People who have lost a hand below the elbow, and who work outdoors or far from a charger, need a hand that runs on their own muscle. We want a body-powered prosthetic hand, right side, adult size, worked by one shoulder-harness cable. It must hold a cup or tool without constant effort, carry a shopping bag on a hanging arm, and look natural under a cosmetic glove. Limb fitters mount and service it with ordinary tools. It is worn all day, in rain and sweat, under the glove.

It mates with the forearm socket's end ring (50 mm bore, 20 mm deep, six 3.2 mm rivets 12 mm from its edge), a 1.6 mm cable and a 3/16 inch cable housing.

We make orthopaedic components. We have a machine shop, welding, sheet metal and a plastics room, and regular suppliers for casting, forging, moulding, printing, stamping, springs, heat treatment and coating.

| Need | Target |
|---|---|
| Volume | 1,000 a year |
| Works cost; all tooling | €250; €60,000 |
| Clear opening | at least 65 mm |
| Pinch on a 50 mm object | at least 12 N |
| Lift in the pinch | 1 kg |
| Bag, handle up to 25 mm, no effort from the wearer | 20 kg |
| Knocks on the shut hand | thumb pried 100 N; thumb sideways 50 N; index finger sideways 60 N |
| Cable for full movement, no glove | at most 45 mm and 70 N |
| Mass | at most 350 g |
| Length with wrist fitting; width | at most 195 mm; 90 mm |
| Life | 100,000 full strokes |
| Cable breaks | held object freed with a common hand tool; new cable fitted with the hand on its socket |

**Design reasoning**

**What the wearer can and cannot supply**

I start with the bag, because it is out of proportion to everything else. 20 kg pulls with 200 N at the fingertips, about 60 mm below the knuckle axis: 12 N m. The harness gives at most 70 N over 45 mm, which is 3.2 J. The fingers have to turn about half a radian, so that work amounts to some 6 N m at the knuckle if it is spread over the stroke.

This settles two questions. If the cable shuts the hand, the wearer has to keep pulling as long as the bag hangs, which the brief rules out. If a spring shuts it and the cable opens it, holding is free, but a spring strong enough for the bag could never be opened. So a modest spring closes the hand, the cable opens it, and a separate lock carries the bag.

For the lock I weigh a friction latch, a ratchet and a crank that passes dead centre. A friction latch would have to hold 12 N m on surfaces next to greased pivots. A ratchet holds at any opening but needs its own release, and there is only one cable. The crank needs neither. With the hand shut, the link from the fingers passes 0.74 mm beyond the crank's axis, about 3 degrees past centre. A load on the fingers then only presses the crank onto its stop, and a pull on the cable brings it back. The price is that the lock works only in the shut hand. On thicker objects the spring grips alone.

**Fingers, thumb and opening**

One cable gives one movement, so the four fingers are one pre-bent block on a single knuckle pin. Separate joints would add pivots and mass without another grip. With a fixed thumb, the block's 32.5 degrees would part tips that lie 92 mm from the knuckle by only 2 × 92 × sin 16.25° = 51 mm. More swing is poor value, as the link's lever at the knuckle has by then fallen from 18.7 to 13 mm. So a second link turns the thumb 31 degrees the other way, and the pads open 74 mm clear.

The ring finger ends in soft rubber and the little finger stops short, so index finger, middle finger and thumb make a three-point grip. An eccentric stud on the thumb lever moves the thumb's tip 2.9 mm either way. It sets the shut pinch to 15 N and takes up wear.

**Spring and cable**

The extension spring runs from a bridge behind the knuckles to a crank pin at 14 mm radius. Its rate is 9.4 N/mm. It is stretched 3.2 mm with the hand shut and 19.3 mm with it open, so it pulls with 30 to 181 N and stores 1.7 J over the stroke. The cable lever, 45 mm long, swings 46 degrees and takes in 34 mm of cable. The mean pull is 1.7 J / 34 mm = 50 N, with a peak of about 53 N before friction.

The hooks are the risk. Full-size loops would put the pull 7.5 mm off the wire's centre: 181 × 7.5 / 1.19 mm³ = 1,140 MPa in bending. Coning the ends to small half hooks cuts the lever to 4.6 mm and the stress to 700 MPa, or about 900 with the curvature and the direct pull.

If the hand snaps shut, the 1.7 J must go somewhere softer than steel, so a TPU buffer in the frame meets the crank. At full opening a heel on the cable lever lands on the cross shaft in line with the cable, and a harder pull goes no further into the linkage.

**Where the load runs**

The bag puts 200 × 60 / 18.7 = 640 N into the bow link, which arches over the cross shaft. Its middle line stands 7.5 mm off the line of pull, and its section is 6.3 × 2.28 mm: 640 × 7.5 / 15.1 + 640 / 14.4 = 360 MPa, about 400 with the curvature. S355 would yield, so this link is 450 HB wear steel. The drive pin takes the 640 N near the middle of a 20 mm span between two finger cores: about 530 MPa in 4 mm. It is therefore hardened 420 stainless.

The palm skin cannot carry this. The knuckle pin loads the frame with about 550 N. On a 5 mm lug of HDPE that would be 550 / (3 × 5) = 37 MPa, beyond its yield. So two steel plates form a frame, and the plastic only covers it. A sideways knock on the thumb bends the thumb-side plate, whose front I keep as one web 20 mm wide: 50 × 69 / 17.3 mm³ = 200 MPa in S355.

The fingers are flexible polyurethane foam at 0.3 g/cm³, cast round steel cores. 60 N on the side of the index finger acts 62 mm from the core's 7.4 mm neck: 3,700 / 6.4 mm³, about 580 MPa. So the cores are also 450 HB plate, and so is the thumb lever. A welded tube ties the cores together. Small plates behind the index, middle and thumb pads spread the load of bag and pinch, because a bare 2.28 mm edge would cut into the foam.

The width limit governs the stack across the hand. Crank, bow link, thumb lever and the thumb's link lie outside the thumb-side plate; cable lever, spring and the link from that lever to the crank pin lie between the plates. Links that run against a lever or the crank have 0.12 mm of play on each side, and 5 mm is kept free for the spanner on the eccentric's nut. The hand comes out 78 mm wide.

**Making a thousand a year**

The tooling limit divides the work. Palm shell, cover, knuckle plate and hatch are HDPE mouldings; finger block, thumb, rubber tip and buffer need moulds too. Eight moulds are where the €60,000 has to go, as no cheap cut part gives those shapes. The fifteen sheet parts are laser cut, two of them then bent, with no press tools of their own, and the links, cores and keel share one thickness, 2.28 mm. Pins, cup and bushes are turned. The wrist cup is anodised aluminium, as stainless steel would add 5 cm³ × (7.9 − 2.7) g/cm³ = 26 g. Prying the thumb with 100 N, 155 mm from the socket's rivets, puts at most 2 × 100 × 155 / (6 × 25) = 207 N on one of them, or 65 MPa on the cup's 1 mm wall, far below the yield of 6061-T6. Hard plate, with whatever is welded to it, gets zinc flake, since electroplating could embrittle it; the other steel plates are zinc plated. Screws, nuts, dowels, retaining clips and washer are bought.

**Assembly, and the day the cable breaks**

The thumb-side plate is the base. Buffer, bridge and thumb axle go on first, then crank, thumb, cable lever and second plate. The base plate follows, then the spring, the knuckle plate and the finger block on its two slide-fit pins. Shell and wrist cup slide on next, and six screws hold them; thumb pin, palm cover and hatch close the hand. The fingers can be changed by taking off two clips and drawing two pins.

The cable leaves through an acetal guide with a bell mouth, whose back seats the housing. Its end screws into a long clevis. The fitter opens the hatch, puts a 4 mm spanner on the hexagon and feeds a new cable in, plain end first. In the shut hand the hexagon ends half a millimetre ahead of the opening, so the spanner goes in on a slant. A broken cable leaves the hand shut; a screwdriver through the side hole turns the cross shaft and opens it, once the glove is rolled back.

**Check against the brief**

- Opening: met, 74 mm.
- Pinch on 50 mm: 15 N before friction; to be tested.
- 1 kg lift: at 15 N the glove needs a friction coefficient of 9.8 / 30 = 0.33, and near full opening, where the pinch falls to about 10 N, 0.49. To be tested.
- 20 kg bag: bow link and drive pin hold by calculation: 400 and 530 MPa, against yields above 1,000. The 3 mm knuckle pin is still to be worked out. The foam sees an estimated 1 MPa; to be tested, as is whether the gloved hand shuts and locks round a 25 mm handle.
- Knocks: to be tested. The frame plate holds by the sum above, and prying the thumb loads the bow link with only about half the bag's pull. The index core's neck lies 6 mm from the tube's weld, whose heat softens hard plate: its strength there, and the thumb axle, must be worked out before release.
- Cable: travel met, 34 mm. Force is 53 N before friction, which leaves 17 N for pivots and housing; to be tested.
- Mass: missed. The parts add up to an estimated 374 g, with the wrist cup in aluminium. The steel frame and cores cost this, for the sake of the bag and the knocks. Before release the steel parts must lose the rest and still bear the bag and the knocks: 24 g by this estimate, to be corrected once a first hand is weighed. Where that steel can go has to be worked out part by part; the model still has the steel parts at their full mass.
- Length and width: met, 175 and 78 mm.
- Life: to be tested, spring hooks first, after a fatigue sum for them.
- Freeing a held object: met, with a screwdriver: the spring asks at most 181 N × 14 mm = 2.5 N m of it. Changing the cable on the socket: to be tried with a real spanner; if it cannot grip, the hatch opening must reach further forward.
- Socket: the cup's depth, 16.5 of 20 mm, and its rivet holes match. Cup and bore are both 50 mm, so their tolerances must still be set.
- Natural look: to be judged in the glove.
- Rain and sweat: nothing is sealed. Glove, coatings and grease have to do it; to be tested.
- Cost and tooling: not costed; parts and moulds need quotes before release, against €250 and €60,000. Laser-cut plates, one main sheet thickness and bought fasteners serve it.

design.py (build123d, millimetres) builds the pieces and their assembly, and ends with product, the parts list, where each made piece names the folder of its shop programs. Its other words: bodies: what moves as one, the first standing still; joins: how the copies of a body hold; joints: a tree, each at 0 in the pose drawn; stops: copies that meet at the end of a range; loops: pins that close a linkage; springs: their two ends; cables: drawn only; order: each copy with the way it comes from, and how far; show: about six seconds of the product at work; stands: false if it is held, hung or bolted down; mounted: what a wall, door or bench holds; part_of: the larger machine; carries: the load of its use; yearly: how many are made in a year; spec: the ratings, loads, sizes and flows of such a product; tools: tool points with their payload. Part 1 of 2:

FILE: design.py
"""Body-powered prosthetic right hand, voluntary opening: a spring shuts it, the harness cable opens it."""

import functools
import math
from bisect import bisect
from itertools import accumulate

from build123d import *


# X runs along the wrist axis toward the forearm, Y toward the little finger, Z toward the back of the hand.
WRIST_HEIGHT = 54


def polar(centre, radius, angle):
    return centre[0] + radius * math.cos(math.radians(angle)), centre[1] + radius * math.sin(math.radians(angle))


def circle_points(d):
    return [polar((0, 0), d / 2, 90 + 22.5 * k) for k in range(16)]


# ---- Axes, as (x, z)
KNUCKLE = (-91.5, 24)
DRIVE = (-96.5, 6)
THUMB = (-76.5, -31)
SHAFT = (-39, -6)

# ---- Linkage, as (radius, angle) with the hand shut
THUMB_PUSH = (20, 52)  # journal of the finger link on the thumb lever
THROW = 0.8  # of the eccentric there, drawn at mid range: it moves the thumb's tip 2.9 mm either way
CRANK_BACK = (17, -15)  # pin of the bow link: 3 degrees past dead centre, so that prying the shut fingers only presses the crank on its stop
CRANK_LOW = (14, 198)  # pin of the transfer link and the spring
LEVER_MIDDLE, LEVER_TOP = (20, 82), (45, 93)  # pins of the transfer link and the clevis on the cable lever
ANCHOR = (-80, 21.5)
CRANK_SWING, OVERRUN = 72, 15  # to the open stop; and the room past shut, in which the buffer works
PUSH_PIN, CRANK_STUD, CRANK_PIN = polar(THUMB, *THUMB_PUSH), polar(SHAFT, *CRANK_BACK), polar(SHAFT, *CRANK_LOW)
PUSH_SCREW = polar(PUSH_PIN, -THROW, THUMB_PUSH[1])
MIDDLE_PIN, CABLE_PIN = polar(THUMB, *LEVER_MIDDLE), polar(THUMB, *LEVER_TOP)
BOW_W, BOW_CLEAR, BOW_BEND = 6.3, 4.3, 9  # over the cross shaft: the bow's width, and its inner edge's height and radius
BOW_NECK = (10, -1.2, 3.2, 12)  # behind the drive pin: place, lower and upper edge, radius

# ---- Sheet, fits and fasteners
KEEL_T, SIDE_T, LINK_T = 2.28, 1.52, 2.28  # the frame's sides are bent to an inner radius of one thickness
RUN, TIGHT = 0.04, 0.04  # off a running shaft, onto a pressed one
PRESSED, REAMED = 0.01, 0.03  # holes for bought parts: under size to press them in, over size to slide them in
END_PLAY, LEAD_IN = 0.12, 0.3
PIN_D, STUD_D, JOURNAL_D = 3, 4, 6
EYE_R, WAIST_W = 4.2, 5
DOWEL_D, DOWEL_LENGTH = 2, 6
M3, M3_CLEAR, M3_PITCH = 3, 3.4, 0.5
SMALL_CLIP, CLIP, CRANK_CLIP, LARGE_CLIP = (2.3, 6, 0.6), (3.2, 7, 0.6), (4, 9, 0.7), (5, 11, 0.7)  # DIN 6799: groove, outside, thickness
CLIP_PLAY, CLIP_LAND = 0.05, 1
WASHER = (3.2, 9, 0.8)  # nylon M3, wide: bore, outside, thickness
AXLE_THREAD, AXLE_PITCH, AXLE_NUT = 6, 0.75, (10, 3)  # thin nut ISO 4035: across flats, height
M4, M4_PITCH, M4_NUT = 4, 0.7, (7, 3.2)  # ISO 4032: across flats, height
SUNK_HEAD = 6.72  # ISO 10642 M3
CLINCH_BODY, CLINCH_SHANK = (6.3, 1.5), (4.2, 0.9)  # self-clinching nut M3: diameter, length

# ---- Layers across the hand: the y of each plate's thumb-side face
KEEL_Y, SIDE_Y = -13.4, 16.4
INNER_Y = -17.7  # crank
OUTER_Y = INNER_Y - END_PLAY - LINK_T  # bow link
SPANNER_ROOM = 5  # between thumb lever and keel, for a 7 mm open spanner, which is 4 thick
THUMB_Y = KEEL_Y - SPANNER_ROOM - LINK_T  # thumb lever
PUSH_Y = THUMB_Y - END_PLAY - LINK_T  # finger link
LINK_ROOM = 0.5
LINK_WAY = (PUSH_Y - LINK_ROOM, OUTER_Y + LINK_T + LINK_ROOM)
LEVER_Y = KEEL_Y + KEEL_T + AXLE_NUT[1] + 0.3
TRANSFER_Y = LEVER_Y - END_PLAY - LINK_T
ARM_Y = SIDE_Y - END_PLAY - LINK_T
CABLE_Y = LEVER_Y + LINK_T / 2
SPRING_Y = 5.8

# ---- Wrist
WRIST_D, SHELL_END = 55, -2
CUP_D, CUP_END, FLANGE_T, FLANGE_R = 50, 16, 1.5, 1
SPIGOT_D, CUP_BORE, SEAT_D, SHOULDER_D = 49.85, 48, 47.8, 46.2
BASE_X, BASE_T, BASE_FLOOR, BASE_RECESS = -12, 8, 2.4, 39
KEY_X, KEY_SLOT, KEY_END = -8, 2.05, -6.7  # a dowel in the base plate's rim, on the thumb side, and its slot in the cup
WRIST_SCREWS, SCREW_X, SCREW_START = 6, -8, 30
SOCKET_HOLE_D, SOCKET_HOLE_X, SOCKET_HOLE_START = 3.2, 11.5, 4
SOCKET_SINK_D, SOCKET_SINK_TOP = 4.4, 25.2
SCREW_HEAD, SCREW_LENGTH, SCREW_SLOT = (5.5, 2), 6, (0.8, 0.9)  # ISO 1207 M3 x 6
HEAD_HOLE, SINK_D, SINK_TOP = 5.7, 7, 27.8  # the heads seat on the metal of the cup, and stand in the shell as pegs

# ---- Palm: at each x, sixteen points (y, z) from the back of the hand round the thumb side
PALM = [
    (1, circle_points(WRIST_D - 0.1)),
    (-13, circle_points(WRIST_D + 0.6)),
    (-28, [(0, 28.2), (-11, 26), (-20.5, 20), (-27, 11), (-30, 0), (-29.5, -12), (-25, -23), (-14, -30), (-1, -31), (11, -28.5), (21, -21.5), (27, -11), (28.7, 0), (26.5, 10.6), (20.1, 19.9), (11, 26)]),
    (-42, [(0, 28.7), (-12, 26.5), (-22, 21), (-29, 11), (-32.5, -1), (-33.5, -15), (-30.5, -28), (-20, -36), (-4, -35), (10, -30), (22, -23), (29, -11), (31, 1), (28.5, 11), (21.8, 20.4), (11, 26.5)]),
    (-56, [(-1, 29.5), (-13, 27.5), (-25, 23), (-32, 12), (-34, -2), (-34.7, -17), (-32.5, -32), (-20, -40), (-3, -36), (9, -26), (21, -19), (31, -10), (34, 3), (31.4, 14), (24, 23.4), (11, 27.6)]),
    (-71, [(-1, 30), (-15, 28), (-29, 25), (-35.5, 13), (-35.7, -3), (-36.2, -19), (-34.3, -36), (-20, -47), (-1, -39), (6, -20), (18, -11), (32, -6), (37, 6), (35.3, 18.8), (26.5, 25.8), (12, 28.6)]),
    (-92, [(-1, 30.7), (-17, 29), (-33, 27.5), (-39, 14), (-37.8, -3), (-38, -21), (-36.3, -39), (-20, -51), (-1, -41), (3, -17), (16, -4), (33, -1), (40, 11), (39.5, 26), (29, 29), (13, 29.7)]),
]
RIDGES = [(-26, 0.9, 5), (-1, 1.2, 5), (17, 0.7, 5), (33, 1, 5)]  # toward each knuckle: y, height, half width
RIDGE_START = -45
WALL, SEAM = 2.5, 0.15
FRONT_X = -86
EAR_R, EAR_INSIDE, EAR_RECESS, EAR_FLOOR = 7.3, -32.5, 8.5, -34.2
EAR_HOLE, EAR_FLOAT = 6, 0.5  # the ear floats on the thumb pin every way, and bears only in a knock
SHELL_EDGE = [(FRONT_X, 40), (FRONT_X, 22), (-86.8, 14), (-88, 6), (-90, 0), (-88, -4), (-87, -10), (-81.3, -23)]
COVER_EDGE = [(FRONT_X, 40), (FRONT_X, -8), (-79, -15), (-79, -37)]
EAR_STEP = [(-73, -39), (-70, -43), (-69, -60)]
SIDE_HOLE_D, SIDE_HOLE_DROP = 10.5, 2.5
SIDE_HOLE_R, EAR_EDGE_R = 1, 0.8  # rounds: at the side hole's mouth, and at the ear's rim and recess
SIDE_PAD = (-28.8, -46, -14, 1)  # the pad behind the side hole: y, front x, lowest and highest z
COVER_BACK, COVER_TOP, COVER_KEEL = -30, (-3, 8), (-18, -23)  # seam: x; z and y at the back and the front
COVER_SCREWS, TAB_Z = [(-70, 23.5), (-54, 23.5)], 2
BOSS_D, BOSS_BORE, BOSS_ROOT_R = 9, 6.2, 0.6
DRAFT = 1

# ---- Hatch
HATCH_X, HATCH_T, HATCH_R, HATCH_EDGE_R = (-53, -22), 1.4, 4.5, 0.8
HATCH_SIDES = [(13, (-8.5, 6), (-22, 11)), (33, (-30.5, 23), (-44, 28))]  # its edges stand square to the skin: z, and the y of its front and back corners
NOTCH_X, NOTCH_Y, NOTCH_R = (-41.5, -35), -21.3, 1
OPENING_X, OPENING_Y, OPENING_R = (-51, -25.5), (-15, 11), 3
CATCH_W, CATCH_T, CATCH_Z = 6, 0.8, (26.5, 25.45)
BARB, BARB_RAMP, BARB_LAND, BARB_LEAD = 0.55, 0.3, 0.3, 1.8
SLIDE_WAY_Z = 28.2

# ---- Knuckles
LUGS = [(-28.5, -23.5, 4.8, 29.3), (-3.5, 2.5, 5.8, 31.6), (14.2, 20.2, 5.6, 30), (28.5, 33.5, 4.8, 29.3)]  # y0, y1, radius, top
LUG_CROWN, LUG_EDGE_R = 9, 0.8
PLATE_X, PLATE_BOTTOM, LINK_SLOT_TOPS = FRONT_X - 0.05, -5, (16.7, 11)  # over the bow link and the finger link
HOOK_SLOT = (3.5, 13, 25)  # in the plate, for the spring's front hook: width, lowest and highest z
LUG_POCKET, LUG_WALL = 2.1, 1.5
ROOT_R = 5.1
ROOT_EDGE = [(-87.4, 14), (-88.7, 6), (-90.3, 1.5), (-93.3, -0.8)]
SLOTS = [(-29, -23, 5.3), (-15.5, -9.2, 5.6), (-4, 3, 6.3), (6.5, 20.7, 6.1), (28, 34, 5.3)]  # y0, y1, radius
LINK_SLOT = [(-97, -10, 0), (-80, -10, 0), (-80, 28, 0)]
KNUCKLE_PIN_Y, DRIVE_PIN_Y, CLIP_SLOT = (-32, 31.5), (-33, -5.6), 1.5
PIN_MOUTHS = [(3.4, -36.7), (4.1, -37.2)]  # of the knuckle and the drive pin: diameter, and the y at which the chamfer begins
MOUTH_CHAMFER, MOUTH_YS = 0.4, (-33.2, 32.4)
ROOT_MARK = ((-92.8, 13.2), 7.5, -37.9)  # a shallow round flat in the index finger's side: centre, diameter, y of its floor

# ---- Fingers and thumb. Each row is a section: back (x, z), pad (x, z), but pad before back on the thumb, y0, y1, fullness (2 is an ellipse)
INDEX = [(-83, 29, -83, -1, -38.5, -18.8, 4.5), (-94, 28.5, -94, -0.5, -38.5, -18.8, 4), (-107, 25.5, -103, 1, -38.5, -19, 3),
         (-124, 18.5, -117, -2, -38, -19.5, 2.5), (-141.5, 11, -128, -7, -38, -19.5, 2.4), (-149, -1, -133, -13, -36.5, -19, 2.3),
         (-156.5, -15, -137.5, -22, -36.5, -19, 2.3), (-158, -25.5, -139.5, -28.5, -36, -18.8, 2.3), (-159, -35, -142, -35.5, -35, -18.8, 2.2)]
MIDDLE = [(-83, 29.5, -83, -1, -18, 2, 5), (-94, 29, -94, -1, -18, 2, 4.5), (-107, 26.5, -103, 1, -18, 2, 3),
          (-125, 21.5, -118, 1, -17.5, 1.5, 2.5), (-142, 16.5, -129, -3, -17.5, 1.5, 2.4), (-150.5, 2.5, -135, -9, -17, 1.5, 2.3),
          (-158.5, -12.5, -140, -18, -17, 0.5, 2.3), (-158, -25, -140, -26, -17.5, -0.5, 2.3), (-157, -35.5, -141.5, -35, -17.5, -1.5, 2.2)]
# The ring finger ends in a soft rubber tip, and the little finger lies behind the pads of the other two: neither spoils the three-point grip
CAP_ROOT, CAP_Y, CAP_LEAN = (-137, -5), 11.5, 7
CAP_D, CAP_LENGTH = 16, 35
CAP_ROOT_D, CAP_WAIST, CAP_BORE, CAP_STUB = 14, (10, 9, 15, 12), 8, 5  # the waist's diameter, start, end and blend radius
RING = [(-83, 29.5, -83, -1, 2.8, 21, 5), (-94, 29, -94, -1, 2.8, 21, 4.5), (-107, 25, -103, 1, 3, 21, 3),
        (-122, 19, -115, 1.5, 3.5, 20.5, 2.5), (-136, 13, -124, 0.8, 3.5, 20, 2.4), (-142.5, 3.5, -128.5, -1, 4, 19, 2.2),
        (*polar(CAP_ROOT, -CAP_ROOT_D / 2, CAP_LEAN), *polar(CAP_ROOT, CAP_ROOT_D / 2, CAP_LEAN), CAP_Y - CAP_ROOT_D / 2, CAP_Y + CAP_ROOT_D / 2, 2)]
LITTLE = [(-83, 29.5, -83, -1, 21.8, 39, 7), (-94, 29, -94, -1, 21.8, 39, 6), (-104, 25, -101, 0.5, 22, 38.5, 3),
          (-117, 19, -112, 1, 22.5, 37.5, 2.5), (-130.5, 12, -122, -0.5, 22.5, 37, 2.4), (-137, 1.5, -128, -5, 22, 36, 2.3),
          (-143, -7, -133, -11.5, 21.5, 34.5, 2.2)]
FINGERS = {  # rows, tip (x, z), y of the steel core
    "index": (INDEX, (-152.5, -44.5), -31.1), "middle": (MIDDLE, (-151, -44.1), -10.7),
    "ring": (RING, None, 10.8), "little": (LITTLE, (-141.5, -16), 25.9)}
DRIVEN = ("index", "middle")
MIDDLE_FACE, RING_FACE = FINGERS["middle"][2] + LINK_T, FINGERS["ring"][2] + LINK_T  # the pins' clips lie on these
WEB = [(-91, 23, 5.4), (-103, 19, 5.5), (-114, 11.5, 4), (-90, 4, 5)]  # joins the four roots: x, z, radius
WEB_Y = (-30, 30)
CORE_W, CORE_BEND = (7.6, 5, 3), 12  # at both finger joints and the tip
CORE_ENDS = {"index": ((-147, -18), (-151.5, -35), 68), "middle": ((-150, -13), (-150, -35), 79)}  # last joint, tip, slope of the pad plate
PAD_T, PAD_LENGTH, PAD_R, PAD_OVERHANG = 0.91, 32, (4.5, 5.5), 2  # pad plate: half widths at tip and root; its start before the middle of the core's tip
PAD_TAB, PAD_ASIDE, TAB_PLAY = (13, 8), 1.5, 0.2  # the tab that locates it: place and length; its middle lies beside the core
SHORT_CORE_W = (5.4, 3)  # ring and little finger
CORE_EYE, CORE_BOSS, CORE_NAPE, CORE_THROAT = 3.8, 4.2, (-113, 33, -15), (-108, 4, -6)
SHORT_EYES, TIE_EYE, SHORT_THROAT = {"ring": 5, "little": 3.2}, 6.3, (-112, -2, -12)
TIE, TIE_D, TIE_WALL, TIE_HOLE = (-102.5, 15), 7.94, 0.9, 8.1
TIE_Y = (FINGERS["index"][2] - 1, FINGERS["little"][2] + LINK_T + 1)
# The thumb's pad is drawn 0.6 mm into the fingertips, as far as the pads give under the 15 N to which the eccentric is set
THUMB_ROWS = [(-70, -15, -70, -47, -34.5, -5.5, 2.3), (-84, -17, -81, -47, -34, -6, 2.3), (-101, -24, -98, -48, -32.5, -8, 2.3),
              (-123, -31, -120, -51.5, -31, -9, 2.3), (-134, -33.6, -134, -53, -30, -7.5, 2.3), (-146, -40.2, -145.5, -53.5, -29, -7.5, 2.3)]
THUMB_TIP = (-154, -49.5)
SHOULDER = [(-84.3, 25), (-84.3, -33), (-80.5, -47), (-80, -70)]
THUMB_HEEL = [(-80.5, -40), (-80.5, -30), (-78.7, -27), (-78.7, 0)]  # as (x, y)
HEEL_LOBE = (215, 47, -29.5)  # the part of the tongue that shows under the ear: its first angle, its arc, and its outer y
TONGUE_Y, TONGUE_R = (-30, KEEL_Y - 1.7), (7.6, 12.2, 10)  # inside the palm the tongue steps down to the last radius, to let the spanner by
THUMB_CORE, THUMB_HUB = [(-86, -17, -10), (-143, -47.5, 1.6)], 7  # throat and tip: it tapers straight from the hub
MOULD_LINE = 0.08  # both halves of a digit lean in from its mould line

# ---- Frame
KEEL_FOOT, SIDE_FOOT = (15.5, 16), (11.5, 11.8)  # half height, length
KEEL_SCREWS, SIDE_SCREWS = [(-5.6, 10.7), (-5.6, -10.7)], [(11, 7), (11, -7)]
KEEL_DOWEL, SIDE_DOWEL = (-0.2, 10.7), (10, 0)
KEEL_EYE, SIDE_EYE, ANCHOR_EYE, HUB_R = 4.6, 3.9, 4.1, 6
CABLE_GAP, STOP_SLOT, STOP_RIM, KEY_HOLE = 11.8, 9.8, 23, 5
TAB_X, TAB_LENGTH = (-75, -49), 12.2
FRAME_FRONT, NOSE_ROOT_R = -83.2, 1.2
KEEL_WINDOW = [(-39.5, 11, 2.5), (-39.5, 4.5, 2.5), (-29.5, 2, 2.5), (-29.5, 9.5, 2.5)]
SIDE_WINDOW = [(-22, 5.5, 2.5), (-72, 14, 2.5), (-46, 4.5, -6), (-22, -4.5, 2.5)]

# ---- Buffer. Places on it are (along, across) from the crank pin of the shut hand
BUFFER_AIM = CRANK_LOW[1] - 96  # square to the crank, half way through a hard blow
BUFFER_W, BUFFER_ENDS, BUFFER_R, BUFFER_Y = 13, (2.5, 16), 1.5, (-17.2, -10.4)
BUFFER_TAIL, TAIL_NECK = (19.3, 4.5), 3  # place and diameter
BUFFER_SHOULDERS = (12, 5, 15.5)  # place, length, width over both
BUFFER_PLAY, BULGE_ROOM = 0.2, 1
SEAT_T, SEAT_R = 3.42, 5
SEAT_SCREWS = [(BUFFER_ENDS[1] + SEAT_R, way * BUFFER_W / 2) for way in (1, -1)]

# ---- Shafts, pins and cable
SHAFT_HEAD, SHAFT_HEAD_Y, SHAFT_SLOT, SHAFT_BODY = 7, -27.5, (1.6, 1.6), 4.4
SHAFT_TURN, SHAFT_NOTCH = 65, (3, 4.2, 85)  # the slot's angle in the shut hand; the notch under the bow link: width, depth, the way it faces
HEEL_R, CRADLE_R, CRADLE_DEPTH = 3.1, 2.4, 1  # the cable lever's heel, and the cradle in which it meets the cross shaft
CRANK_PIN_D, CRANK_PIN_EYE = 4.9, 5
NECK_D, NECK_R = 4.2, 1.5  # the round-bottomed seats of the spring's hooks
STOP_D, STOP_BORE = 9, 5
BRIDGE_D, PILOT_D = 6.35, 4.5
AXLE_D, AXLE_COLLAR, LEVER_JOURNAL, AXLE_BORE, LUG_BORE = 6.5, 11, 5, 3.1, 3.1
BUSH_D = 8.5
ECCENTRIC_D, ECCENTRIC_HEAD, ECCENTRIC_END = 7, (9, 1.2), 6.4  # the head as diameter, height
KEY_SOCKET, KEY_PILOT = (2, 2), (2.05, 2.6)  # in its threaded end, for a 2 mm hexagon key: size and depth
THUMB_HEAD, THUMB_RIM, THUMB_DOME = 7.4, 0.6, 1.2
STUD_HEAD, STUD_HEAD_T = 6, 0.5
CABLE_D, CLEVIS_D, CLEVIS_SHANK, CLEVIS_SLOT = 1.6, 6, 4.4, 2.5
CLEVIS_EYE, CLEVIS_EDGE = 2.5, 0.6  # the clevis hangs loose in its eye, and follows the cable
CLEVIS_NOSE, CLEVIS_THROAT, CLEVIS_FORK, CLEVIS_BODY = 3, 10.5, 2.5, 21  # so long that a spanner reaches the cable end through the hatch of the shut hand
END_THREAD, END_RELIEF, CLEVIS_THREAD = 5, (2.3, 1.2), 6  # the cable end's screw; its relief as diameter, length
CRIMP_HEX, CRIMP_LENGTH, CRIMP_BORE, CRIMP_DEPTH = 4, 7, 1.7, 6
GUIDE_D, GUIDE_HEAD, GUIDE_BORE = 6, (8, 7), 2.7
GUIDE_FLARE, GUIDE_SEAT = (20, 5), (5, 5)  # the bell mouth's radius and length; the seat for a 3/16 inch cable housing

# ---- Closing spring
# Wound shut without initial tension. Each end is coned down to a small half hook, so that the pull has a short lever on the hook's wire.
# The hooks' mouths pass over the necks
SPRING_WIRE, SPRING_D, SPRING_COILS, CONE_COILS = 2.3, 17.3, 6.5, 2.25  # full coils, and those of each cone: whole turns in all
HOOK_BORE, HOOK_LENGTH = 3 * SPRING_WIRE, 8.7  # inside the hook: its diameter, which is that of the cone's last coil too, and from its seat to that coil
COIL_R, HOOK_R = (SPRING_D - SPRING_WIRE) / 2, (HOOK_BORE + SPRING_WIRE) / 2
CONE_LENGTH = math.sqrt((CONE_COILS * SPRING_WIRE) ** 2 - (COIL_R - HOOK_R) ** 2)
SPRING_FREE = (SPRING_COILS + 1) * SPRING_WIRE + 2 * (CONE_LENGTH + HOOK_LENGTH + SPRING_WIRE)  # this and the next are over the hooks
SPRING_FITTED = math.dist(CRANK_PIN, ANCHOR) + NECK_D + 2 * SPRING_WIRE


# ---- Helpers for outlines and flowing bodies

def offset_from(point, origin):
    return point[0] - origin[0], point[1] - origin[1]


def bearing(a, b):
    return math.degrees(math.atan2(b[1] - a[1], b[0] - a[0]))


def side_plane(y):
    """Sketch plane across the hand: its x and y are the hand's x and z, its normal points to the thumb side."""
    return Plane.XZ.offset(-y)


def belt(wheels):
    """The face inside a belt laid anticlockwise round circles (x, y, radius); a negative radius is a hollow corner."""
    runs = []
    for a, b in zip(wheels, wheels[1:] + wheels[:1]):
        out = bearing(a, b) - math.degrees(math.acos((a[2] - b[2]) / math.dist(a[:2], b[:2])))
        runs.append((out, polar(a, a[2], out), polar(b, b[2], out)))
    edges = []
    for wheel, (before, _, start), (after, end, ahead) in zip(wheels, runs[-1:] + runs, runs):
        if wheel[2]:
            wrap = (after - before) % 360 - 360 * (wheel[2] < 0)
            edges.append(Edge.make_three_point_arc(start, polar(wheel, wheel[2], before + wrap / 2), end))
        edges.append(Edge.make_line(end, ahead))
    return Face(Wire(edges))


def even(rows, steps, count):
    """Rows at even steps, on curves that pass through the given ones and never overshoot them."""
    rates = [[(v - u) / h for u, v in zip(a, b)] for a, b, h in zip(rows, rows[1:], steps)]
    slopes = [rates[0], *([2 * p * q / (p + q) if p * q > 0 else 0 for p, q in zip(a, b)] for a, b in zip(rates, rates[1:])), rates[-1]]
    out = []
    for i in range(count):
        s, k = i * sum(steps) / (count - 1), 0
        while k < len(steps) - 1 and s > steps[k]:
            s, k = s - steps[k], k + 1
        t, h = s / steps[k], steps[k]
        out.append([(1 + 2 * t) * (1 - t) ** 2 * a + t * (1 - t) ** 2 * h * p + t * t * (3 - 2 * t) * b + t * t * (t - 1) * h * q
                    for a, b, p, q in zip(rows[k], rows[k + 1], slopes[k], slopes[k + 1])])
    return out


def ring(points):
    return Edge.make_spline(points, periodic=True, parameters=list(range(len(points) + 1)))


@functools.cache
def palm_net(offset=0):
    """Rings of points on the palm's skin with its ridges, or at an offset from it."""
    rows = even([(x, *(v for p in points for v in p)) for x, points in PALM], [a[0] - b[0] for a, b in zip(PALM, PALM[1:])], 19)
    net = []
    for x, *yz in rows:
        twice_round = ring([Vector(x, y, z) for y, z in zip(yz[::2], yz[1::2])] * 2).geom_adaptor()
        points = [Vector(twice_round.Value(k / 3 + 9)) for k in range(48)]
        rise = max(0, (x - RIDGE_START) / (FRONT_X - RIDGE_START)) ** 1.5
        net.append([p + Vector(0, 0, rise * (p.Z > 18) * sum(h * math.exp(-((p.Y - y) / w) ** 2) for y, h, w in RIDGES)) for p in points])
    moved = []
    for i, row in enumerate(net):
        behind, ahead = (net[i - 1], row) if i else net[:2]
        outs = [Vector(1, 0, 0).cross(row[k - 1] - row[(k + 1) % len(row)]).normalized() for k in range(len(row))]
        moved.append([p + out * offset * math.hypot(1, (b - a).dot(out) / (b.X - a.X)) for p, out, a, b in zip(row, outs, behind, ahead)])
    return moved


@functools.cache
def palm(offset=0):
    return Solid.make_loft([Wire([ring(row)]) for row in palm_net(offset)])


def oval(y0, y1, half, fullness):
    """A digit's section across X: two halves that meet at the mould line."""
    y, wide, lean, edges = (y0 + y1) / 2, (y1 - y0) / 2, MOULD_LINE * half, []
    turns = [k * math.pi / 200 for k in range(201)]
    rises = [0, *(math.sin(t) ** (2 / fullness) for t in turns[1:-1]), 0]
    for high in (half, -half):
        fine = [Vector(0, y + (wide - lean * r) * math.copysign(abs(math.cos(t)) ** (2 / fullness), math.cos(t)), high * r) for t, r in zip(turns, rises)]
        run = [0, *accumulate((b - a).length for a, b in zip(fine, fine[1:]))]
        spots = [(bisect(run, s := run[-1] * k / 8) - 1, s) for k in range(1, 8)]
        points = [fine[0], *(fine[i] + (fine[i + 1] - fine[i]) * ((s - run[i]) / (run[i + 1] - run[i])) for i, s in spots), fine[-1]]
        ways = [Vector(0, -lean, way * high).normalized() * (run[-1] / 8) for way in (1, -1)]
        edges.append(Edge.make_spline(points, ways, parameters=list(range(9)), scale=False))
    return Wire(edges)


def middle_of(row):
    return (row[0] + row[2]) / 2, (row[1] + row[3]) / 2


def digit_rows(rows, tip):
    """A digit's sections at even steps, closed by a dome that ends at the tip."""
    rows = list(rows)
    if tip:
        *corners, y0, y1, fullness = rows[-1]
        centre, y = middle_of(rows[-1]) * 2, (y0 + y1) / 2
        for f in (0.95, 0.85, 0.7, 0.55, 0.4, 0.25, 0.15):
            on = math.sqrt(1 - f * f)
            rows.append((*(c + (t - c) * on + (v - c) * f for v, c, t in zip(corners, centre, tip * 2)), y + (y0 - y) * f, y + (y1 - y) * f, fullness))
    steps = [math.hypot(math.dist(middle_of(a), middle_of(b)), (b[5] - b[4] - a[5] + a[4]) / 2) for a, b in zip(rows, rows[1:])]
    return even(rows, steps, 30)


def digit(rows, tip):
    sections = []
    for row in digit_rows(rows, tip):
        (x, z), up = middle_of(row), Vector(row[0] - row[2], 0, row[1] - row[3])
        sections.append(Plane((x, 0, z), x_dir=Vector(0, 1, 0).cross(up), z_dir=up) * oval(row[4], row[5], up.length / 2, row[6]))
    return Solid.make_loft(sections)


def across(face, y0, y1):
    """A side outline drawn through the hand from y0 to y1."""
    return Solid.extrude(side_plane(y0) * face, (0, y1 - y0, 0))


def polygon(points):
    return Face(Wire.make_polygon(points))


def rod(at, d, y0, y1):
    return Solid.make_cylinder(d / 2, y1 - y0, Plane((at[0], y0, at[1]), z_dir=(0, 1, 0)))


def radial(x, angle, radius):
    """A place on the wrist, its z pointing outward; the angle counts from the thumb side toward the back of the hand."""
    out = Vector(0, -math.cos(math.radians(angle)), math.sin(math.radians(angle)))
    return Plane(Vector(x, 0, 0) + out * radius, x_dir=(1, 0, 0), z_dir=out).location


def wrist_angles(start):
    return [start + 360 / WRIST_SCREWS * k for k in range(WRIST_SCREWS)]


# ---- Palm shell, cover, knuckle plate and hatch

def front_room():
    """All that lies in front of the shell's edge, which runs down to the thumb's ear and round it."""
    with BuildPart() as room:
        with BuildSketch(Plane.XZ):
            with BuildLine():
                top, bottom = polar(THUMB, EAR_R, 125), polar(THUMB, EAR_R, 262)
                Polyline(bottom, *EAR_STEP, (-120, EAR_STEP[-1][1]), (-120, SHELL_EDGE[0][1]), *SHELL_EDGE, top)
                ThreePointArc(top, polar(THUMB, EAR_R, 180), bottom)
            make_face()
        extrude(amount=70, both=True)
    return room.part


def cover_front():
    return across(polygon([*COVER_EDGE, *EAR_STEP, (-120, EAR_STEP[-1][1]), (-120, COVER_EDGE[0][1])]), -70, 70)


def cover_room(gap=0):
    """The quarter of the palm that the cover closes, between its three seams."""
    def section(x):
        share = (x - COVER_BACK) / (FRONT_X - COVER_BACK)
        y, z = (a + (b - a) * share for a, b in (COVER_KEEL, COVER_TOP))
        return Wire.make_polygon([(x, y + gap, z - gap), (x, 70, z - gap), (x, 70, -60), (x, y + gap, -60)])
    return Solid.make_loft([section(COVER_BACK - gap), section(-110)], ruled=True)


@functools.cache
def shell_room():
    """The shell's inside, with the pads behind the thumb's ear and the side hole; both run out toward the wrist."""
    y, front, low, high = SIDE_PAD
    with BuildPart() as room:
        add(palm(-WALL))
        with BuildSketch(Plane.YZ.offset(THUMB[0] - EAR_R - 10)):
            Polygon((EAR_INSIDE, THUMB[1] + 7), (-45, THUMB[1] + 19), (-45, -55), (EAR_INSIDE, -55), align=None)
        extrude(amount=75, taper=-DRAFT / 2, mode=Mode.SUBTRACT)
        with BuildSketch(Plane.YZ.offset(front)):
            Polygon((y, high), (-40, high + 11), (-40, low - 11), (y, low), align=None)
        extrude(amount=30, taper=-DRAFT, mode=Mode.SUBTRACT)
    return room.part


def hatch_opening():
    with BuildPart() as opening:
        with BuildSketch(Plane.XY.offset(15)):
            with Locations((sum(OPENING_X) / 2, sum(OPENING_Y) / 2)):
                RectangleRounded(OPENING_X[1] - OPENING_X[0], OPENING_Y[1] - OPENING_Y[0], OPENING_R)
        extrude(amount=40)
    return opening.part


def side_hole(margin=0):
    radius = SIDE_HOLE_D / 2 + margin
    return across(belt([(*SHAFT, radius), (SHAFT[0], SHAFT[1] - SIDE_HOLE_DROP, radius)]), -70, -20)


def ear_hole(recess=EAR_RECESS, floor=EAR_FLOOR):
    return rod(THUMB, recess, -70, floor).fuse(rod(THUMB, EAR_HOLE, -60, -25))


@functools.cache
def shell_outside():
    """The shell as if it were solid, with the side hole and the ear, and their rounded edges."""
    with BuildPart() as outside:
        add(palm())
        add([side_hole(), ear_hole(), front_room()], mode=Mode.SUBTRACT)
        for at, reach, radius in ((SHAFT, SIDE_HOLE_D, SIDE_HOLE_R), (THUMB, EAR_R + 0.1, EAR_EDGE_R)):
            near = outside.faces().sort_by(SortBy.AREA)[-1].edges().filter_by_position(Axis.Y, -50, -25)
            fillet([edge for edge in near if math.dist((edge.center().X, edge.center().Z), at) < reach], radius)
    return outside.part


def make_palm_shell():
    with BuildPart() as shell:
        add(shell_outside())
        split(bisect_by=Plane.YZ.offset(SHELL_END), keep=Keep.BOTTOM)
        add(shell_room(), mode=Mode.SUBTRACT)
        add([cover_room(), hatch_opening()], mode=Mode.SUBTRACT)
        with Locations(*(radial(SCREW_X, a, SINK_TOP) for a in wrist_angles(SCREW_START))):
            CounterSinkHole(HEAD_HOLE / 2, SINK_D / 2, depth=4, counter_sink_angle=90)
    return shell.part


@functools.cache
def cover_inside():
    """The cover's inside, with its two screw bosses."""
    with BuildPart() as room:
        add(palm(-WALL))
        with BuildSketch(Plane.XY.offset(TAB_Z)):
            with Locations(*COVER_SCREWS):
                Circle(BOSS_D / 2)
        extrude(amount=-30, taper=-DRAFT, mode=Mode.SUBTRACT)
        skin = room.faces().sort_by(SortBy.AREA)[-1]
        fillet([edge for edge in skin.edges() if any(math.dist(tuple(edge.center())[:2], at) < BOSS_D for at in COVER_SCREWS)], BOSS_ROOT_R)
    return room.part


def boss_bores():
    with BuildPart() as bores:
        with BuildSketch(Plane.XY.offset(TAB_Z - WALL)):
            with Locations(*COVER_SCREWS):
                Circle(BOSS_BORE / 2)
        extrude(amount=-30, taper=-DRAFT)
        with Locations(*((x, y, TAB_Z - WALL) for x, y in COVER_SCREWS)):
            Cylinder(M3_CLEAR / 2, WALL, align=(Align.CENTER, Align.CENTER, Align.MIN))
    return bores.part


def make_palm_cover():
    with BuildPart() as cover:
        add(palm())
        add(cover_room(SEAM), mode=Mode.INTERSECT)
        add([cover_inside(), cover_front()], mode=Mode.SUBTRACT)
        add(boss_bores(), mode=Mode.SUBTRACT)
    return cover.part


def plate_rim():
    """The palm's inside where the knuckle plate sits: at each point the tighter of the plate's two faces."""
    net, rims = palm_net(-WALL - SEAM), []
    for x in (FRONT_X, FRONT_X + WALL):
        a, b = next((a, b) for a, b in zip(net, net[1:]) if b[0].X <= x)
        rims.append([p + (q - p) * ((x - p.X) / (q.X - p.X)) for p, q in zip(a, b)])
    front, back = rims
    inward = [Vector(1, 0, 0).cross(front[(k + 1) % len(front)] - front[k - 1]) for k in range(len(front))]
    return [(q.Y, q.Z) if (q - p).dot(way) > 0 else (p.Y, p.Z) for p, q, way in zip(front, back, inward)]


def nose(wheels, y0, y1, back):
    """A side outline from the x of its back forward, which thins toward its front."""
    front = KNUCKLE[0] - 8
    lean = (back - front) * math.tan(math.radians(DRAFT * 0.7))
    with BuildPart() as part:
        add(across(belt(wheels), y0 - 1, y1 + 1))
        with BuildSketch():
            Polygon((front, y0 + lean), (back, y0), (back, y1), (front, y1 - lean), align=None)
        extrude(amount=40, mode=Mode.INTERSECT)
    return part.part


def lug(y0, y1, radius, top):
    with BuildPart() as part:
        add(nose([(PLATE_X + 0.5, top - LUG_CROWN, LUG_CROWN), (*KNUCKLE, radius), (PLATE_X + 12, KNUCKLE[1] - radius - 0.5, 0)], y0, y1, PLATE_X))
        flanks = part.faces().sort_by(Axis.Y)
        fillet([edge for face in (flanks[0], flanks[-1]) for edge in face.edges() if edge.center().X < PLATE_X - 0.01], LUG_EDGE_R)
    return part.part


def lugs():
    return [lug(*sizes) for sizes in LUGS]


def lug_pockets():
    """The two broad lugs are hollow, and the frame's side lies in the second."""
    back = PLATE_X + WALL + 1
    return [nose([(back, KNUCKLE[1] + radius - LUG_WALL + 0.2, 0), (*KNUCKLE, radius - LUG_WALL), (back, KNUCKLE[1] - radius + LUG_WALL - 0.2, 0)],
                 (y0 + y1 - LUG_POCKET) / 2, (y0 + y1 + LUG_POCKET) / 2, back) for y0, y1, radius, _ in LUGS[1:3]]


def plate_wall():
    """Closes the palm behind the fingers, with slots for the keel, the two links and the spring's hook."""
    with BuildPart() as wall:
        with BuildSketch(Plane.YZ.offset(PLATE_X)):
            add(Face(Wire([ring([Vector(p) for p in plate_rim()])])))
            split(bisect_by=Plane.XZ.offset(-PLATE_BOTTOM), keep=Keep.BOTTOM)
            with Locations((KEEL_Y + KEEL_T / 2, KNUCKLE[1] - KEEL_EYE - NOSE_ROOT_R)):
                Rectangle(KEEL_T + 2 * SEAM, 20, align=(Align.CENTER, Align.MIN), mode=Mode.SUBTRACT)
            with Locations(*((y + LINK_T / 2, top) for y, top in zip((OUTER_Y, PUSH_Y), LINK_SLOT_TOPS))):
                Rectangle(LINK_T + 2 * LINK_ROOM, 30, align=(Align.CENTER, Align.MAX), mode=Mode.SUBTRACT)
            width, low, high = HOOK_SLOT
            with Locations((SPRING_Y, (low + high) / 2)):
                SlotOverall(high - low, width, rotation=90, mode=Mode.SUBTRACT)
        extrude(amount=WALL)
    return wall.part


def make_knuckle_plate():
    with BuildPart() as plate:
        add([plate_wall(), *lugs()])
        add(lug_pockets(), mode=Mode.SUBTRACT)
        add(rod(KNUCKLE, LUG_BORE, -40, 40), mode=Mode.SUBTRACT)
    return plate.part


@functools.cache
def hatch_blank():
    """The hatch's outside with its rounded edge and the notch for a fingernail, solid down into the palm."""
    with BuildPart() as blank:
        for z, front, back in HATCH_SIDES:
            lean = (z - WRIST_D / 2) * math.tan(math.radians(2 * DRAFT))
            x0, x1 = HATCH_X[0] - lean, HATCH_X[1] + lean
            with BuildSketch(Plane.XY.offset(z)) as corners:
                Polygon((x0, front[0]), (x1, back[0]), (x1, back[1]), (x0, front[1]), align=None)
                fillet(corners.vertices(), HATCH_R)
        loft(ruled=True)
        add(palm(HATCH_T), mode=Mode.INTERSECT)
        fillet(blank.faces().sort_by(SortBy.AREA)[-1].edges(), HATCH_EDGE_R)
        with BuildSketch():
            with Locations((sum(NOTCH_X) / 2, NOTCH_Y)):
                RectangleRounded(NOTCH_X[1] - NOTCH_X[0], 40, NOTCH_R, align=(Align.CENTER, Align.MAX))
        extrude(amount=40, mode=Mode.SUBTRACT)
    return blank.part


def hatch_catches():
    """Two catches whose ramps hold the hatch down on the shell, and two ribs that centre the hatch between its sides."""
    with BuildPart() as catches:
        for x, z, way in zip(OPENING_X, CATCH_Z, (1, -1)):
            edge, land = x + way * 0.05, z - BARB_RAMP - BARB_LAND
            with BuildSketch(Plane.XZ):
                Polygon((edge, z + 6), (edge, z), (x - way * BARB, z - BARB_RAMP), (x - way * BARB, land), (edge + way * 0.2, land - BARB_LEAD),
                        (edge + way * CATCH_T, land - BARB_LEAD), (edge + way * CATCH_T, z + 6), align=None)
            extrude(amount=CATCH_W / 2, both=True, dir=(0, 1, 0))
        for y, z, way in zip(OPENING_Y, (23, 24.5), (1, -1)):
            with Locations((sum(OPENING_X) / 2, y + way * (CATCH_T / 2 + 0.1), z)):
                Box(14, CATCH_T, 10, align=(Align.CENTER, Align.CENTER, Align.MIN))
    return catches.part


@functools.cache
def under_hatch():
    with BuildPart() as room:
        add(palm(0.03))
        with Locations((OPENING_X[1] - CATCH_T / 2, 0, SLIDE_WAY_Z)):  # a level way for the mould's slide behind the rear catch
            Box(10, CATCH_W, 4, align=(Align.MIN, Align.CENTER, Align.MAX))
        add(hatch_catches(), mode=Mode.SUBTRACT)
    return room.part


def make_hatch():
    with BuildPart() as hatch:
        add(hatch_blank())
        add(under_hatch(), mode=Mode.SUBTRACT)
    return hatch.part


# ---- Fingers and thumb

def bend_wheels(before, at, after, radius, half):
    """The outer and inner circle of a strip whose middle line turns left at a point."""
    heading = bearing(before, at)
    turn = (bearing(at, after) - heading) % 360
    centre = polar(at, radius / math.cos(math.radians(turn / 2)), heading + turn / 2 + 90)
    return (*centre, radius + half), (*centre, half - radius)


def pad_seat(tip, radius, slope, side):
    """Where a pad plate lies on a core whose tip is that circle: its start, its slope, and its side (1 is to the left of the slope)."""
    return polar(polar(tip, radius, slope + 90 * side), -PAD_OVERHANG, slope), slope, side


THUMB_SLOPE = bearing(THUMB_CORE[1], THUMB_CORE[0]) + math.degrees(math.asin((THUMB_CORE[0][2] - THUMB_CORE[1][2]) / math.dist(THUMB_CORE[0][:2], THUMB_CORE[1][:2])))
PAD_SEATS = {**{finger: pad_seat(tip, CORE_W[2] / 2, slope, -1) for finger, (_, tip, slope) in CORE_ENDS.items()},
             "thumb": pad_seat(THUMB_CORE[1], THUMB_CORE[1][2], THUMB_SLOPE, 1)}


def with_tab(outline, digit_name):
    """A core's outline with the tab that stands in its pad plate."""
    first, slope, _ = PAD_SEATS[digit_name]
    with BuildSketch() as core:
        add(outline)
        with Locations(Pos(polar(first, PAD_TAB[0], slope)) * Rot(Z=slope)):
            Rectangle(PAD_TAB[1], 2 * PAD_T)
    return core.face()


def pad_place(digit_name):
    first, slope, side = PAD_SEATS[digit_name]
    y = THUMB_Y if digit_name == "thumb" else FINGERS[digit_name][2]
    return Pos(first[0], y + LINK_T / 2, first[1]) * Rot(Y=-slope) * Pos(0, 0, min(side, 0) * PAD_T)


def pad_blank():
    tip, root = PAD_R
    with BuildPart() as blank:
        with BuildSketch():
            add(belt([(tip, PAD_ASIDE, tip), (PAD_LENGTH - root, PAD_ASIDE, root)]))
        extrude(amount=PAD_T)
    return blank.part


def make_pad_plate():
    """TIG welded across the edge of a core, behind the pad: the foam bears on its broad face, and is keyed round it."""
    with BuildPart() as plate:
        add(pad_blank())
        with Locations((PAD_TAB[0], 0)):
            Box(PAD_TAB[1] + TAB_PLAY, LINK_T + TAB_PLAY, 3 * PAD_T, mode=Mode.SUBTRACT)
    return plate.part


def core_outline(finger):
    """A steel core: an eye at each of its pins, and a tapering strip along the finger's middle."""
    first, end = (tuple(round(v) for v in middle_of(FINGERS[finger][0][k])) for k in (4, -1))
    if finger in DRIVEN:
        last, end, slope = CORE_ENDS[finger]
        (outer, inner), (joint, _) = bend_wheels(KNUCKLE, first, last, CORE_BEND, CORE_W[0] / 2), bend_wheels(first, last, end, CORE_BEND, CORE_W[1] / 2)
        seat = [(*polar(PAD_SEATS[finger][0], along, slope), 0) for along in (0, PAD_LENGTH)]
        return with_tab(belt([(*KNUCKLE, CORE_EYE), CORE_NAPE, outer, joint, (*end, CORE_W[2] / 2), *seat, inner, CORE_THROAT, (*DRIVE, CORE_BOSS)]), finger)
    outer, inner = bend_wheels(TIE, first, end, CORE_BEND, SHORT_CORE_W[0] / 2)
    nape = [CORE_NAPE] if finger == "ring" else []
    return belt([(*KNUCKLE, SHORT_EYES[finger]), *nape, outer, (*end, SHORT_CORE_W[1] / 2), inner, SHORT_THROAT, (*TIE, TIE_EYE)])


def make_core(finger):
    with BuildPart() as core:
        with BuildSketch():
            add(Pos(-KNUCKLE[0], -KNUCKLE[1]) * core_outline(finger))
            Circle(PIN_D / 2, mode=Mode.SUBTRACT)
            if finger in DRIVEN:
                with Locations(offset_from(DRIVE, KNUCKLE)):
                    Circle(STUD_D / 2, mode=Mode.SUBTRACT)
            with Locations(offset_from(TIE, KNUCKLE)):
                Circle(TIE_HOLE / 2, mode=Mode.SUBTRACT)
        extrude(amount=LINK_T)
    return core.part


def make_index_core():
    return make_core("index")


def make_middle_core():
    return make_core("middle")


def make_ring_core():
    return make_core("ring")


def make_little_core():
    return make_core("little")


def make_tie_tube():
    """TIG welded through the four cores, so that steel carries the load of every finger to the drive pin."""
    return turned([(TIE_D, y) for y in TIE_Y], [(TIE_D - 2 * TIE_WALL, y) for y in TIE_Y])


def root_room():
    """What is cut from the finger roots: the round of the knuckles, and the slots for lugs, frame, links and the drive pin's clip."""
    with BuildPart() as room:
        with BuildSketch(Plane.XZ):
            with BuildLine():
                top, back = polar(KNUCKLE, ROOT_R, 100), polar(KNUCKLE, ROOT_R, -5)
                Polyline(back, *ROOT_EDGE, (ROOT_EDGE[-1][0] - 1, -12), (-20, -12), (-20, 45), (top[0] - 3, 45), top)
                ThreePointArc(top, polar(KNUCKLE, ROOT_R, 45), back)
            make_face()
        extrude(amount=60, both=True)
        for y0, y1, radius in SLOTS:
            add(across(belt([(*KNUCKLE, radius), (-80, KNUCKLE[1] - radius - 0.6, 0), (-80, 45, 0), (KNUCKLE[0] - radius - 3, 45, 0)]), y0, y1))
        add(across(belt([(*DRIVE, EYE_R + 0.5), *LINK_SLOT]), *LINK_WAY))
        add(across(belt([(*DRIVE, EYE_R), (DRIVE[0] - EYE_R, -10, 0), LINK_SLOT[1]]), MIDDLE_FACE, MIDDLE_FACE + CLIP_SLOT))
    return room.part


def finger_holes():
    """The ways of the two pins, chamfered at the index finger and open to the far side for a drift; and the flat between their mouths."""
    near, far = MOUTH_YS
    ways = [[(PIN_D, near), (PIN_D, far), (PIN_MOUTHS[0][0], far), (PIN_MOUTHS[0][0], 60)],
            [(STUD_D, near), (STUD_D, DRIVE_PIN_Y[1]), (PIN_D, DRIVE_PIN_Y[1]), (PIN_D, 60)]]
    holes = [Pos(x, 0, z) * Rot(X=-90) * turned([(d + 2 * MOUTH_CHAMFER, -60), (d + 2 * MOUTH_CHAMFER, y - MOUTH_CHAMFER), (d, y), (d, near), *way])
             for (x, z), (d, y), way in zip((KNUCKLE, DRIVE), PIN_MOUTHS, ways)]
    at, d, floor = ROOT_MARK
    return [*holes, rod(at, d, -60, floor)]


def cap_place():
    """The root of the ring finger's tip, its z pointing along the tip."""
    return Pos(CAP_ROOT[0], CAP_Y, CAP_ROOT[1]) * Rot(Y=180 - CAP_LEAN)


@functools.cache
def finger_skin():
    with BuildPart() as skin:
        add(across(belt(WEB), *WEB_Y))
        for rows, tip, _ in FINGERS.values():
            add(digit(rows, tip))
        with Locations(cap_place()):
            Cylinder(CAP_BORE / 2 - 0.1, 2 * CAP_STUB)
    return skin.part


def finger_skeleton():
    """The room of the welded cores, their tube and their pad plates."""
    cores = [across(core_outline(finger), y, y + LINK_T) for finger, (_, _, y) in FINGERS.items()]
    return rod(TIE, TIE_D, *TIE_Y).fuse(*cores, *(pad_place(finger) * pad_blank() for finger in DRIVEN)).cut(rod(TIE, TIE_D - 2 * TIE_WALL, *TIE_Y))


def make_finger_block():
    with BuildPart() as block:
        add(finger_skin())
        add(root_room(), mode=Mode.SUBTRACT)
        add(finger_skeleton(), mode=Mode.SUBTRACT)
        add(finger_holes(), mode=Mode.SUBTRACT)
    return block.part


def cap_skin():
    d, start, end, blend = CAP_WAIST
    with BuildPart() as skin:
        with BuildSketch(Plane.XZ):
            add(belt([(0, 0, 0), (CAP_ROOT_D / 2, 0, 0), *((d / 2 + blend, z, -blend) for z in (start, end)), (0, CAP_LENGTH - CAP_D / 2, CAP_D / 2)]))
            Rectangle(CAP_D, CAP_LENGTH, align=(Align.MIN, Align.MIN), mode=Mode.INTERSECT)
        revolve(axis=Axis.Z)
    return skin.part


def cap_hollow():
    depth = CAP_LENGTH - CAP_D / 2
    with BuildPart() as hollow:
        Cylinder(CAP_BORE / 2, depth, align=(Align.CENTER, Align.CENTER, Align.MIN))
        with Locations((0, 0, depth)):
            Sphere(CAP_BORE / 2)
    return hollow.part

def make_finger_cap():
    """The dark tip of the ring finger, of 50 Shore A rubber. It fills the glove, and 2 N fold it aside at its hollow waist."""
    with BuildPart() as cap:
        add(cap_skin())
        add(cap_hollow(), mode=Mode.SUBTRACT)
    return cap.part


def thumb_lever_outline():
    throat, tip = THUMB_CORE
    return with_tab(belt([(*PUSH_SCREW, ECCENTRIC_HEAD[0] / 2), throat, (*PAD_SEATS["thumb"][0], 0), tip, (*THUMB, THUMB_HUB)]), "thumb")


def make_thumb_lever():
    with BuildPart() as lever:
        with BuildSketch():
            add(Pos(-THUMB[0], -THUMB[1]) * thumb_lever_outline())
            Circle(BUSH_D / 2, mode=Mode.SUBTRACT)
            with Locations(offset_from(PUSH_SCREW, THUMB)):
                Circle((M4 + REAMED) / 2, mode=Mode.SUBTRACT)
        extrude(amount=LINK_T)
    return lever.part


def behind_shoulder(y0, y1):
    return across(polygon([*SHOULDER, (-40, SHOULDER[-1][1]), (-40, SHOULDER[0][1])]), y0, y1)


@functools.cache
def thumb_skin():
    (near, far), (small, large, inner), step = TONGUE_Y, TONGUE_R, THUMB_Y + LINK_T / 4
    with BuildPart() as tongue:
        with BuildSketch(Plane.XY.offset(THUMB[1])):
            Polygon(*((THUMB[0] + r, y) for r, y in ((0, near), (small, near), (large, near + 5.5), (large, step), (inner, step), (inner, far), (0, far))), align=None)
        revolve(axis=Axis((THUMB[0], 0, THUMB[1]), (0, 1, 0)))
        first, arc, y = HEEL_LOBE
        with BuildSketch(side_plane(y)):
            with Locations(THUMB):
                Circle(large)
            Polygon(THUMB, *(polar(THUMB, 2 * large, a) for a in (first, first + arc)), align=None, mode=Mode.INTERSECT)
        extrude(amount=y - step)
    with BuildPart() as skin:
        add(digit(THUMB_ROWS, THUMB_TIP))
        add([behind_shoulder(-45, near + 0.1), behind_shoulder(far - 0.1, 10)], mode=Mode.SUBTRACT)
        with BuildSketch():
            Polygon(*THUMB_HEEL[::-1], (-50, THUMB_HEEL[0][1]), (-50, THUMB_HEEL[-1][1]), align=None)
        extrude(amount=-60, mode=Mode.SUBTRACT)
        add(tongue.part)
    return skin.part


def thumb_steel():
    return across(thumb_lever_outline(), THUMB_Y, THUMB_Y + LINK_T).fuse(pad_place("thumb") * pad_blank())


def thumb_insert():
    """The room of the lever, its pad plate and its bush, round which the thumb is moulded."""
    return thumb_steel().fuse(rod(THUMB, BUSH_D, TONGUE_Y[0] - 1, THUMB_Y), rod(THUMB, AXLE_COLLAR, THUMB_Y + LINK_T, TONGUE_Y[1] + 1))


def make_thumb():
    with BuildPart() as thumb:
        add(thumb_skin())
        add(thumb_insert(), mode=Mode.SUBTRACT)
    return thumb.part


# ---- Frame and links

KEEL_BEND_X, SIDE_BEND_X = BASE_X - 2 * KEEL_T, BASE_X - 2 * SIDE_T  # where the feet begin to bend
TAB_BEND_Z = TAB_Z + 2 * SIDE_T
BUFFER_PLACE = Pos(CRANK_PIN) * Rot(Z=BUFFER_AIM)
SEAT_HOLES = [polar(polar(CRANK_PIN, along, BUFFER_AIM), aside, BUFFER_AIM + 90) for along, aside in SEAT_SCREWS]


def frame_nose(eye):
    return [(*ANCHOR, ANCHOR_EYE), (FRONT_X + 0.5, KNUCKLE[1] + 2.3, -1.5), (*KNUCKLE, eye), (FRAME_FRONT - NOSE_ROOT_R, KNUCKLE[1] - eye - NOSE_ROOT_R, -NOSE_ROOT_R)]


def buffer_tail(play=0):
    """The round tail by which the buffer hangs in the keel."""
    at, d = BUFFER_TAIL
    with BuildSketch() as tail:
        with Locations((at, 0)):
            Circle((d + play) / 2)
            Rectangle(d, TAIL_NECK + play, align=(Align.MAX, Align.CENTER))
    return tail.sketch


def buffer_pocket():
    """It holds the buffer's back, and widens toward its face, so that the buffer can bulge."""
    (front, back), wide = BUFFER_ENDS, STOP_SLOT / 2
    flank = [(front + BULGE_ROOM + BUFFER_R, BUFFER_W / 2 + BULGE_ROOM - wide, wide), (back - BUFFER_R, BUFFER_W / 2 + BUFFER_PLAY - BUFFER_R, BUFFER_R)]
    return belt([(0, 0, wide), *((x, -y, r) for x, y, r in flank), *flank[::-1]])


def keel_plate():
    """Its front is one web, 20 wide: 50 N on the side of the thumb's tip stress it to 200 MPa across, without help from the shell's ear."""
    with BuildSketch() as plate:
        add(belt([(KEEL_BEND_X, KEEL_FOOT[0], 0), *frame_nose(KEEL_EYE), (*THUMB, HUB_R + 0.5), (*SHAFT, STOP_RIM), (KEEL_BEND_X, -KEEL_FOOT[0], 0)]))
        add(belt(KEEL_WINDOW), mode=Mode.SUBTRACT)
        way = (polar(SHAFT, CRANK_LOW[0], CRANK_LOW[1] + turn) for turn in (-OVERRUN, CRANK_SWING / 2, CRANK_SWING))
        SlotArc(Edge.make_three_point_arc(*way), STOP_SLOT, mode=Mode.SUBTRACT)
        add([BUFFER_PLACE * buffer_pocket(), BUFFER_PLACE * buffer_tail(BUFFER_PLAY)], mode=Mode.SUBTRACT)
        with Locations(PUSH_SCREW):
            Circle(KEY_HOLE / 2, mode=Mode.SUBTRACT)
        with Locations((KEEL_BEND_X, 0)):
            Circle(CABLE_GAP / 2, mode=Mode.SUBTRACT)
            Rectangle(10, CABLE_GAP, align=(Align.MIN, Align.CENTER), mode=Mode.SUBTRACT)
    return plate.sketch


def side_plate():
    with BuildSketch() as plate:
        add(belt([(SIDE_BEND_X, SIDE_FOOT[0], 0), *frame_nose(SIDE_EYE), (FRAME_FRONT + 2, TAB_BEND_Z + 2, 2), (TAB_X[1] + 2.5, TAB_BEND_Z, 0),
                  (*SHAFT, HUB_R + 0.5), (SIDE_BEND_X, -SIDE_FOOT[0], 0)]))
        add(belt(SIDE_WINDOW), mode=Mode.SUBTRACT)
    return plate.sketch


KEEL_HOLES = [(KNUCKLE, PIN_D), (THUMB, AXLE_THREAD + REAMED), (SHAFT, JOURNAL_D), (ANCHOR, PILOT_D)]
SIDE_HOLES = [(KNUCKLE, PIN_D), (SHAFT, STUD_D), (ANCHOR, PILOT_D)]


def flange(root, along, turn, width, length, thickness):
    """A flange that leaves a plate's outer face at root, heading along, and bends a right angle toward turn."""
    plane = Plane(root, x_dir=along, z_dir=Vector(along).cross(Vector(turn)))
    outer = 2 * thickness
    with BuildPart() as part:
        with BuildSketch(plane):
            with Locations((0, outer)):
                Circle(outer)
                Circle(thickness, mode=Mode.SUBTRACT)
            Rectangle(outer, outer, align=(Align.MIN, Align.MIN), mode=Mode.INTERSECT)
            with Locations((thickness, outer)):
                Rectangle(thickness, length - outer, align=(Align.MIN, Align.MIN))
        extrude(amount=width / 2, both=True)
    return part.part


def make_keel():
    """The frame's thumb side, which carries all three axes and the buffer."""
    half, length = KEEL_FOOT
    foot = half - CABLE_GAP / 2
    with BuildPart() as keel:
        with BuildSketch(side_plane(KEEL_Y)):
            add(keel_plate())
        extrude(amount=-KEEL_T)
        add([flange((KEEL_BEND_X, KEEL_Y, way * (half - foot / 2)), (1, 0, 0), (0, 1, 0), foot, length, KEEL_T) for way in (1, -1)])
        add([rod(at, d, KEEL_Y, KEEL_Y + KEEL_T) for at, d in [*KEEL_HOLES, *((at, M3) for at in SEAT_HOLES)]], mode=Mode.SUBTRACT)
        with Locations(*(Plane.YZ.offset(BASE_X) * Pos(at) for at in KEEL_SCREWS)):
            Hole(CLINCH_SHANK[0] / 2, KEEL_T)
        with Locations(Plane.YZ.offset(BASE_X) * Pos(KEEL_DOWEL)):
            Hole((DOWEL_D + REAMED) / 2, KEEL_T)
    return keel.part


def make_frame_side():
    """The frame's little-finger side, with the tab that the palm cover is screwed to."""
    with BuildPart() as side:
        with BuildSketch(side_plane(SIDE_Y)):
            add(side_plate())
        extrude(amount=-SIDE_T)
        add(flange((SIDE_BEND_X, SIDE_Y + SIDE_T, 0), (1, 0, 0), (0, -1, 0), 2 * SIDE_FOOT[0], SIDE_FOOT[1], SIDE_T))
        add(flange((sum(TAB_X) / 2, SIDE_Y, TAB_BEND_Z), (0, 0, -1), (0, 1, 0), TAB_X[1] - TAB_X[0], TAB_LENGTH, SIDE_T))
        add([rod(at, d, SIDE_Y, SIDE_Y + SIDE_T) for at, d in SIDE_HOLES], mode=Mode.SUBTRACT)
        with Locations(*(Plane.YZ.offset(BASE_X) * Pos(at) for at in SIDE_SCREWS), *(Pos(x, y, TAB_Z) for x, y in COVER_SCREWS)):
            Hole(CLINCH_SHANK[0] / 2, SIDE_T)
        with Locations(Plane.YZ.offset(BASE_X) * Pos(SIDE_DOWEL)):
            Hole((DOWEL_D + REAMED) / 2, SIDE_T)
    return side.part


def buffer_outline():
    """Its face is shaped to the crank's eye and upper edge."""
    front, back = BUFFER_ENDS
    with BuildSketch() as outline:
        with Locations(((front + back) / 2, 0)):
            RectangleRounded(back - front, BUFFER_W, BUFFER_R)
        add(Rot(Z=-BUFFER_AIM) * Pos(offset_from(SHAFT, CRANK_PIN)) * crank_outline(), mode=Mode.SUBTRACT)
    return outline.sketch


def make_buffer():
    """A cubic centimetre of 95 Shore A polyurethane, which takes the blow when the hand snaps shut: all of the spring's 1.7 J squeeze it by 3.4 mm,
    at 15 MPa. Its shoulders lie on the keel, and its tail under the seat: with the shell off, the seat's two screws free it."""
    at, length, width = BUFFER_SHOULDERS
    near, far = (KEEL_Y - y for y in BUFFER_Y)
    with BuildPart() as buffer:
        for height in (near, far):
            extrude(buffer_outline(), height, taper=DRAFT / 2)
        extrude(buffer_tail(), far)
        with BuildSketch():
            with Locations((at, 0)):
                RectangleRounded(length, width, 0.8)
        extrude(amount=near, taper=DRAFT / 2)
    return buffer.part


def make_buffer_seat():
    """Backs the buffer where it stands out from the keel, and holds it in."""
    with BuildPart() as seat:
        with BuildSketch():
            add(belt([(*at, SEAT_R) for at in SEAT_SCREWS]))
        extrude(amount=SEAT_T)
        with Locations(*((*at, SEAT_T) for at in SEAT_SCREWS)):
            CounterSinkHole(M3_CLEAR / 2, SUNK_HEAD / 2, counter_sink_angle=90)
    return seat.part


def link_plate(outline, holes):
    with BuildPart() as link:
        with BuildSketch():
            add(outline)
            for at, d in holes:
                with Locations(at):
                    Circle(d / 2, mode=Mode.SUBTRACT)
        extrude(amount=LINK_T)
    return link.part


def dog_bone(length, bore):
    """A link with an eye for a stud at its origin, and one of that bore at its far end."""
    blend = 0.6 * length
    waist = WAIST_W / 2 + blend
    outline = belt([(0, 0, EYE_R), (length / 2, -waist, -blend), (length, 0, bore / 2 + EYE_R - STUD_D / 2), (length / 2, waist, -blend)])
    return link_plate(outline, [((0, 0), STUD_D), ((length, 0), bore)])


def make_finger_link():
    return dog_bone(math.dist(DRIVE, PUSH_PIN), ECCENTRIC_D)


def make_transfer_link():
    return dog_bone(math.dist(MIDDLE_PIN, CRANK_PIN), CRANK_PIN_EYE)
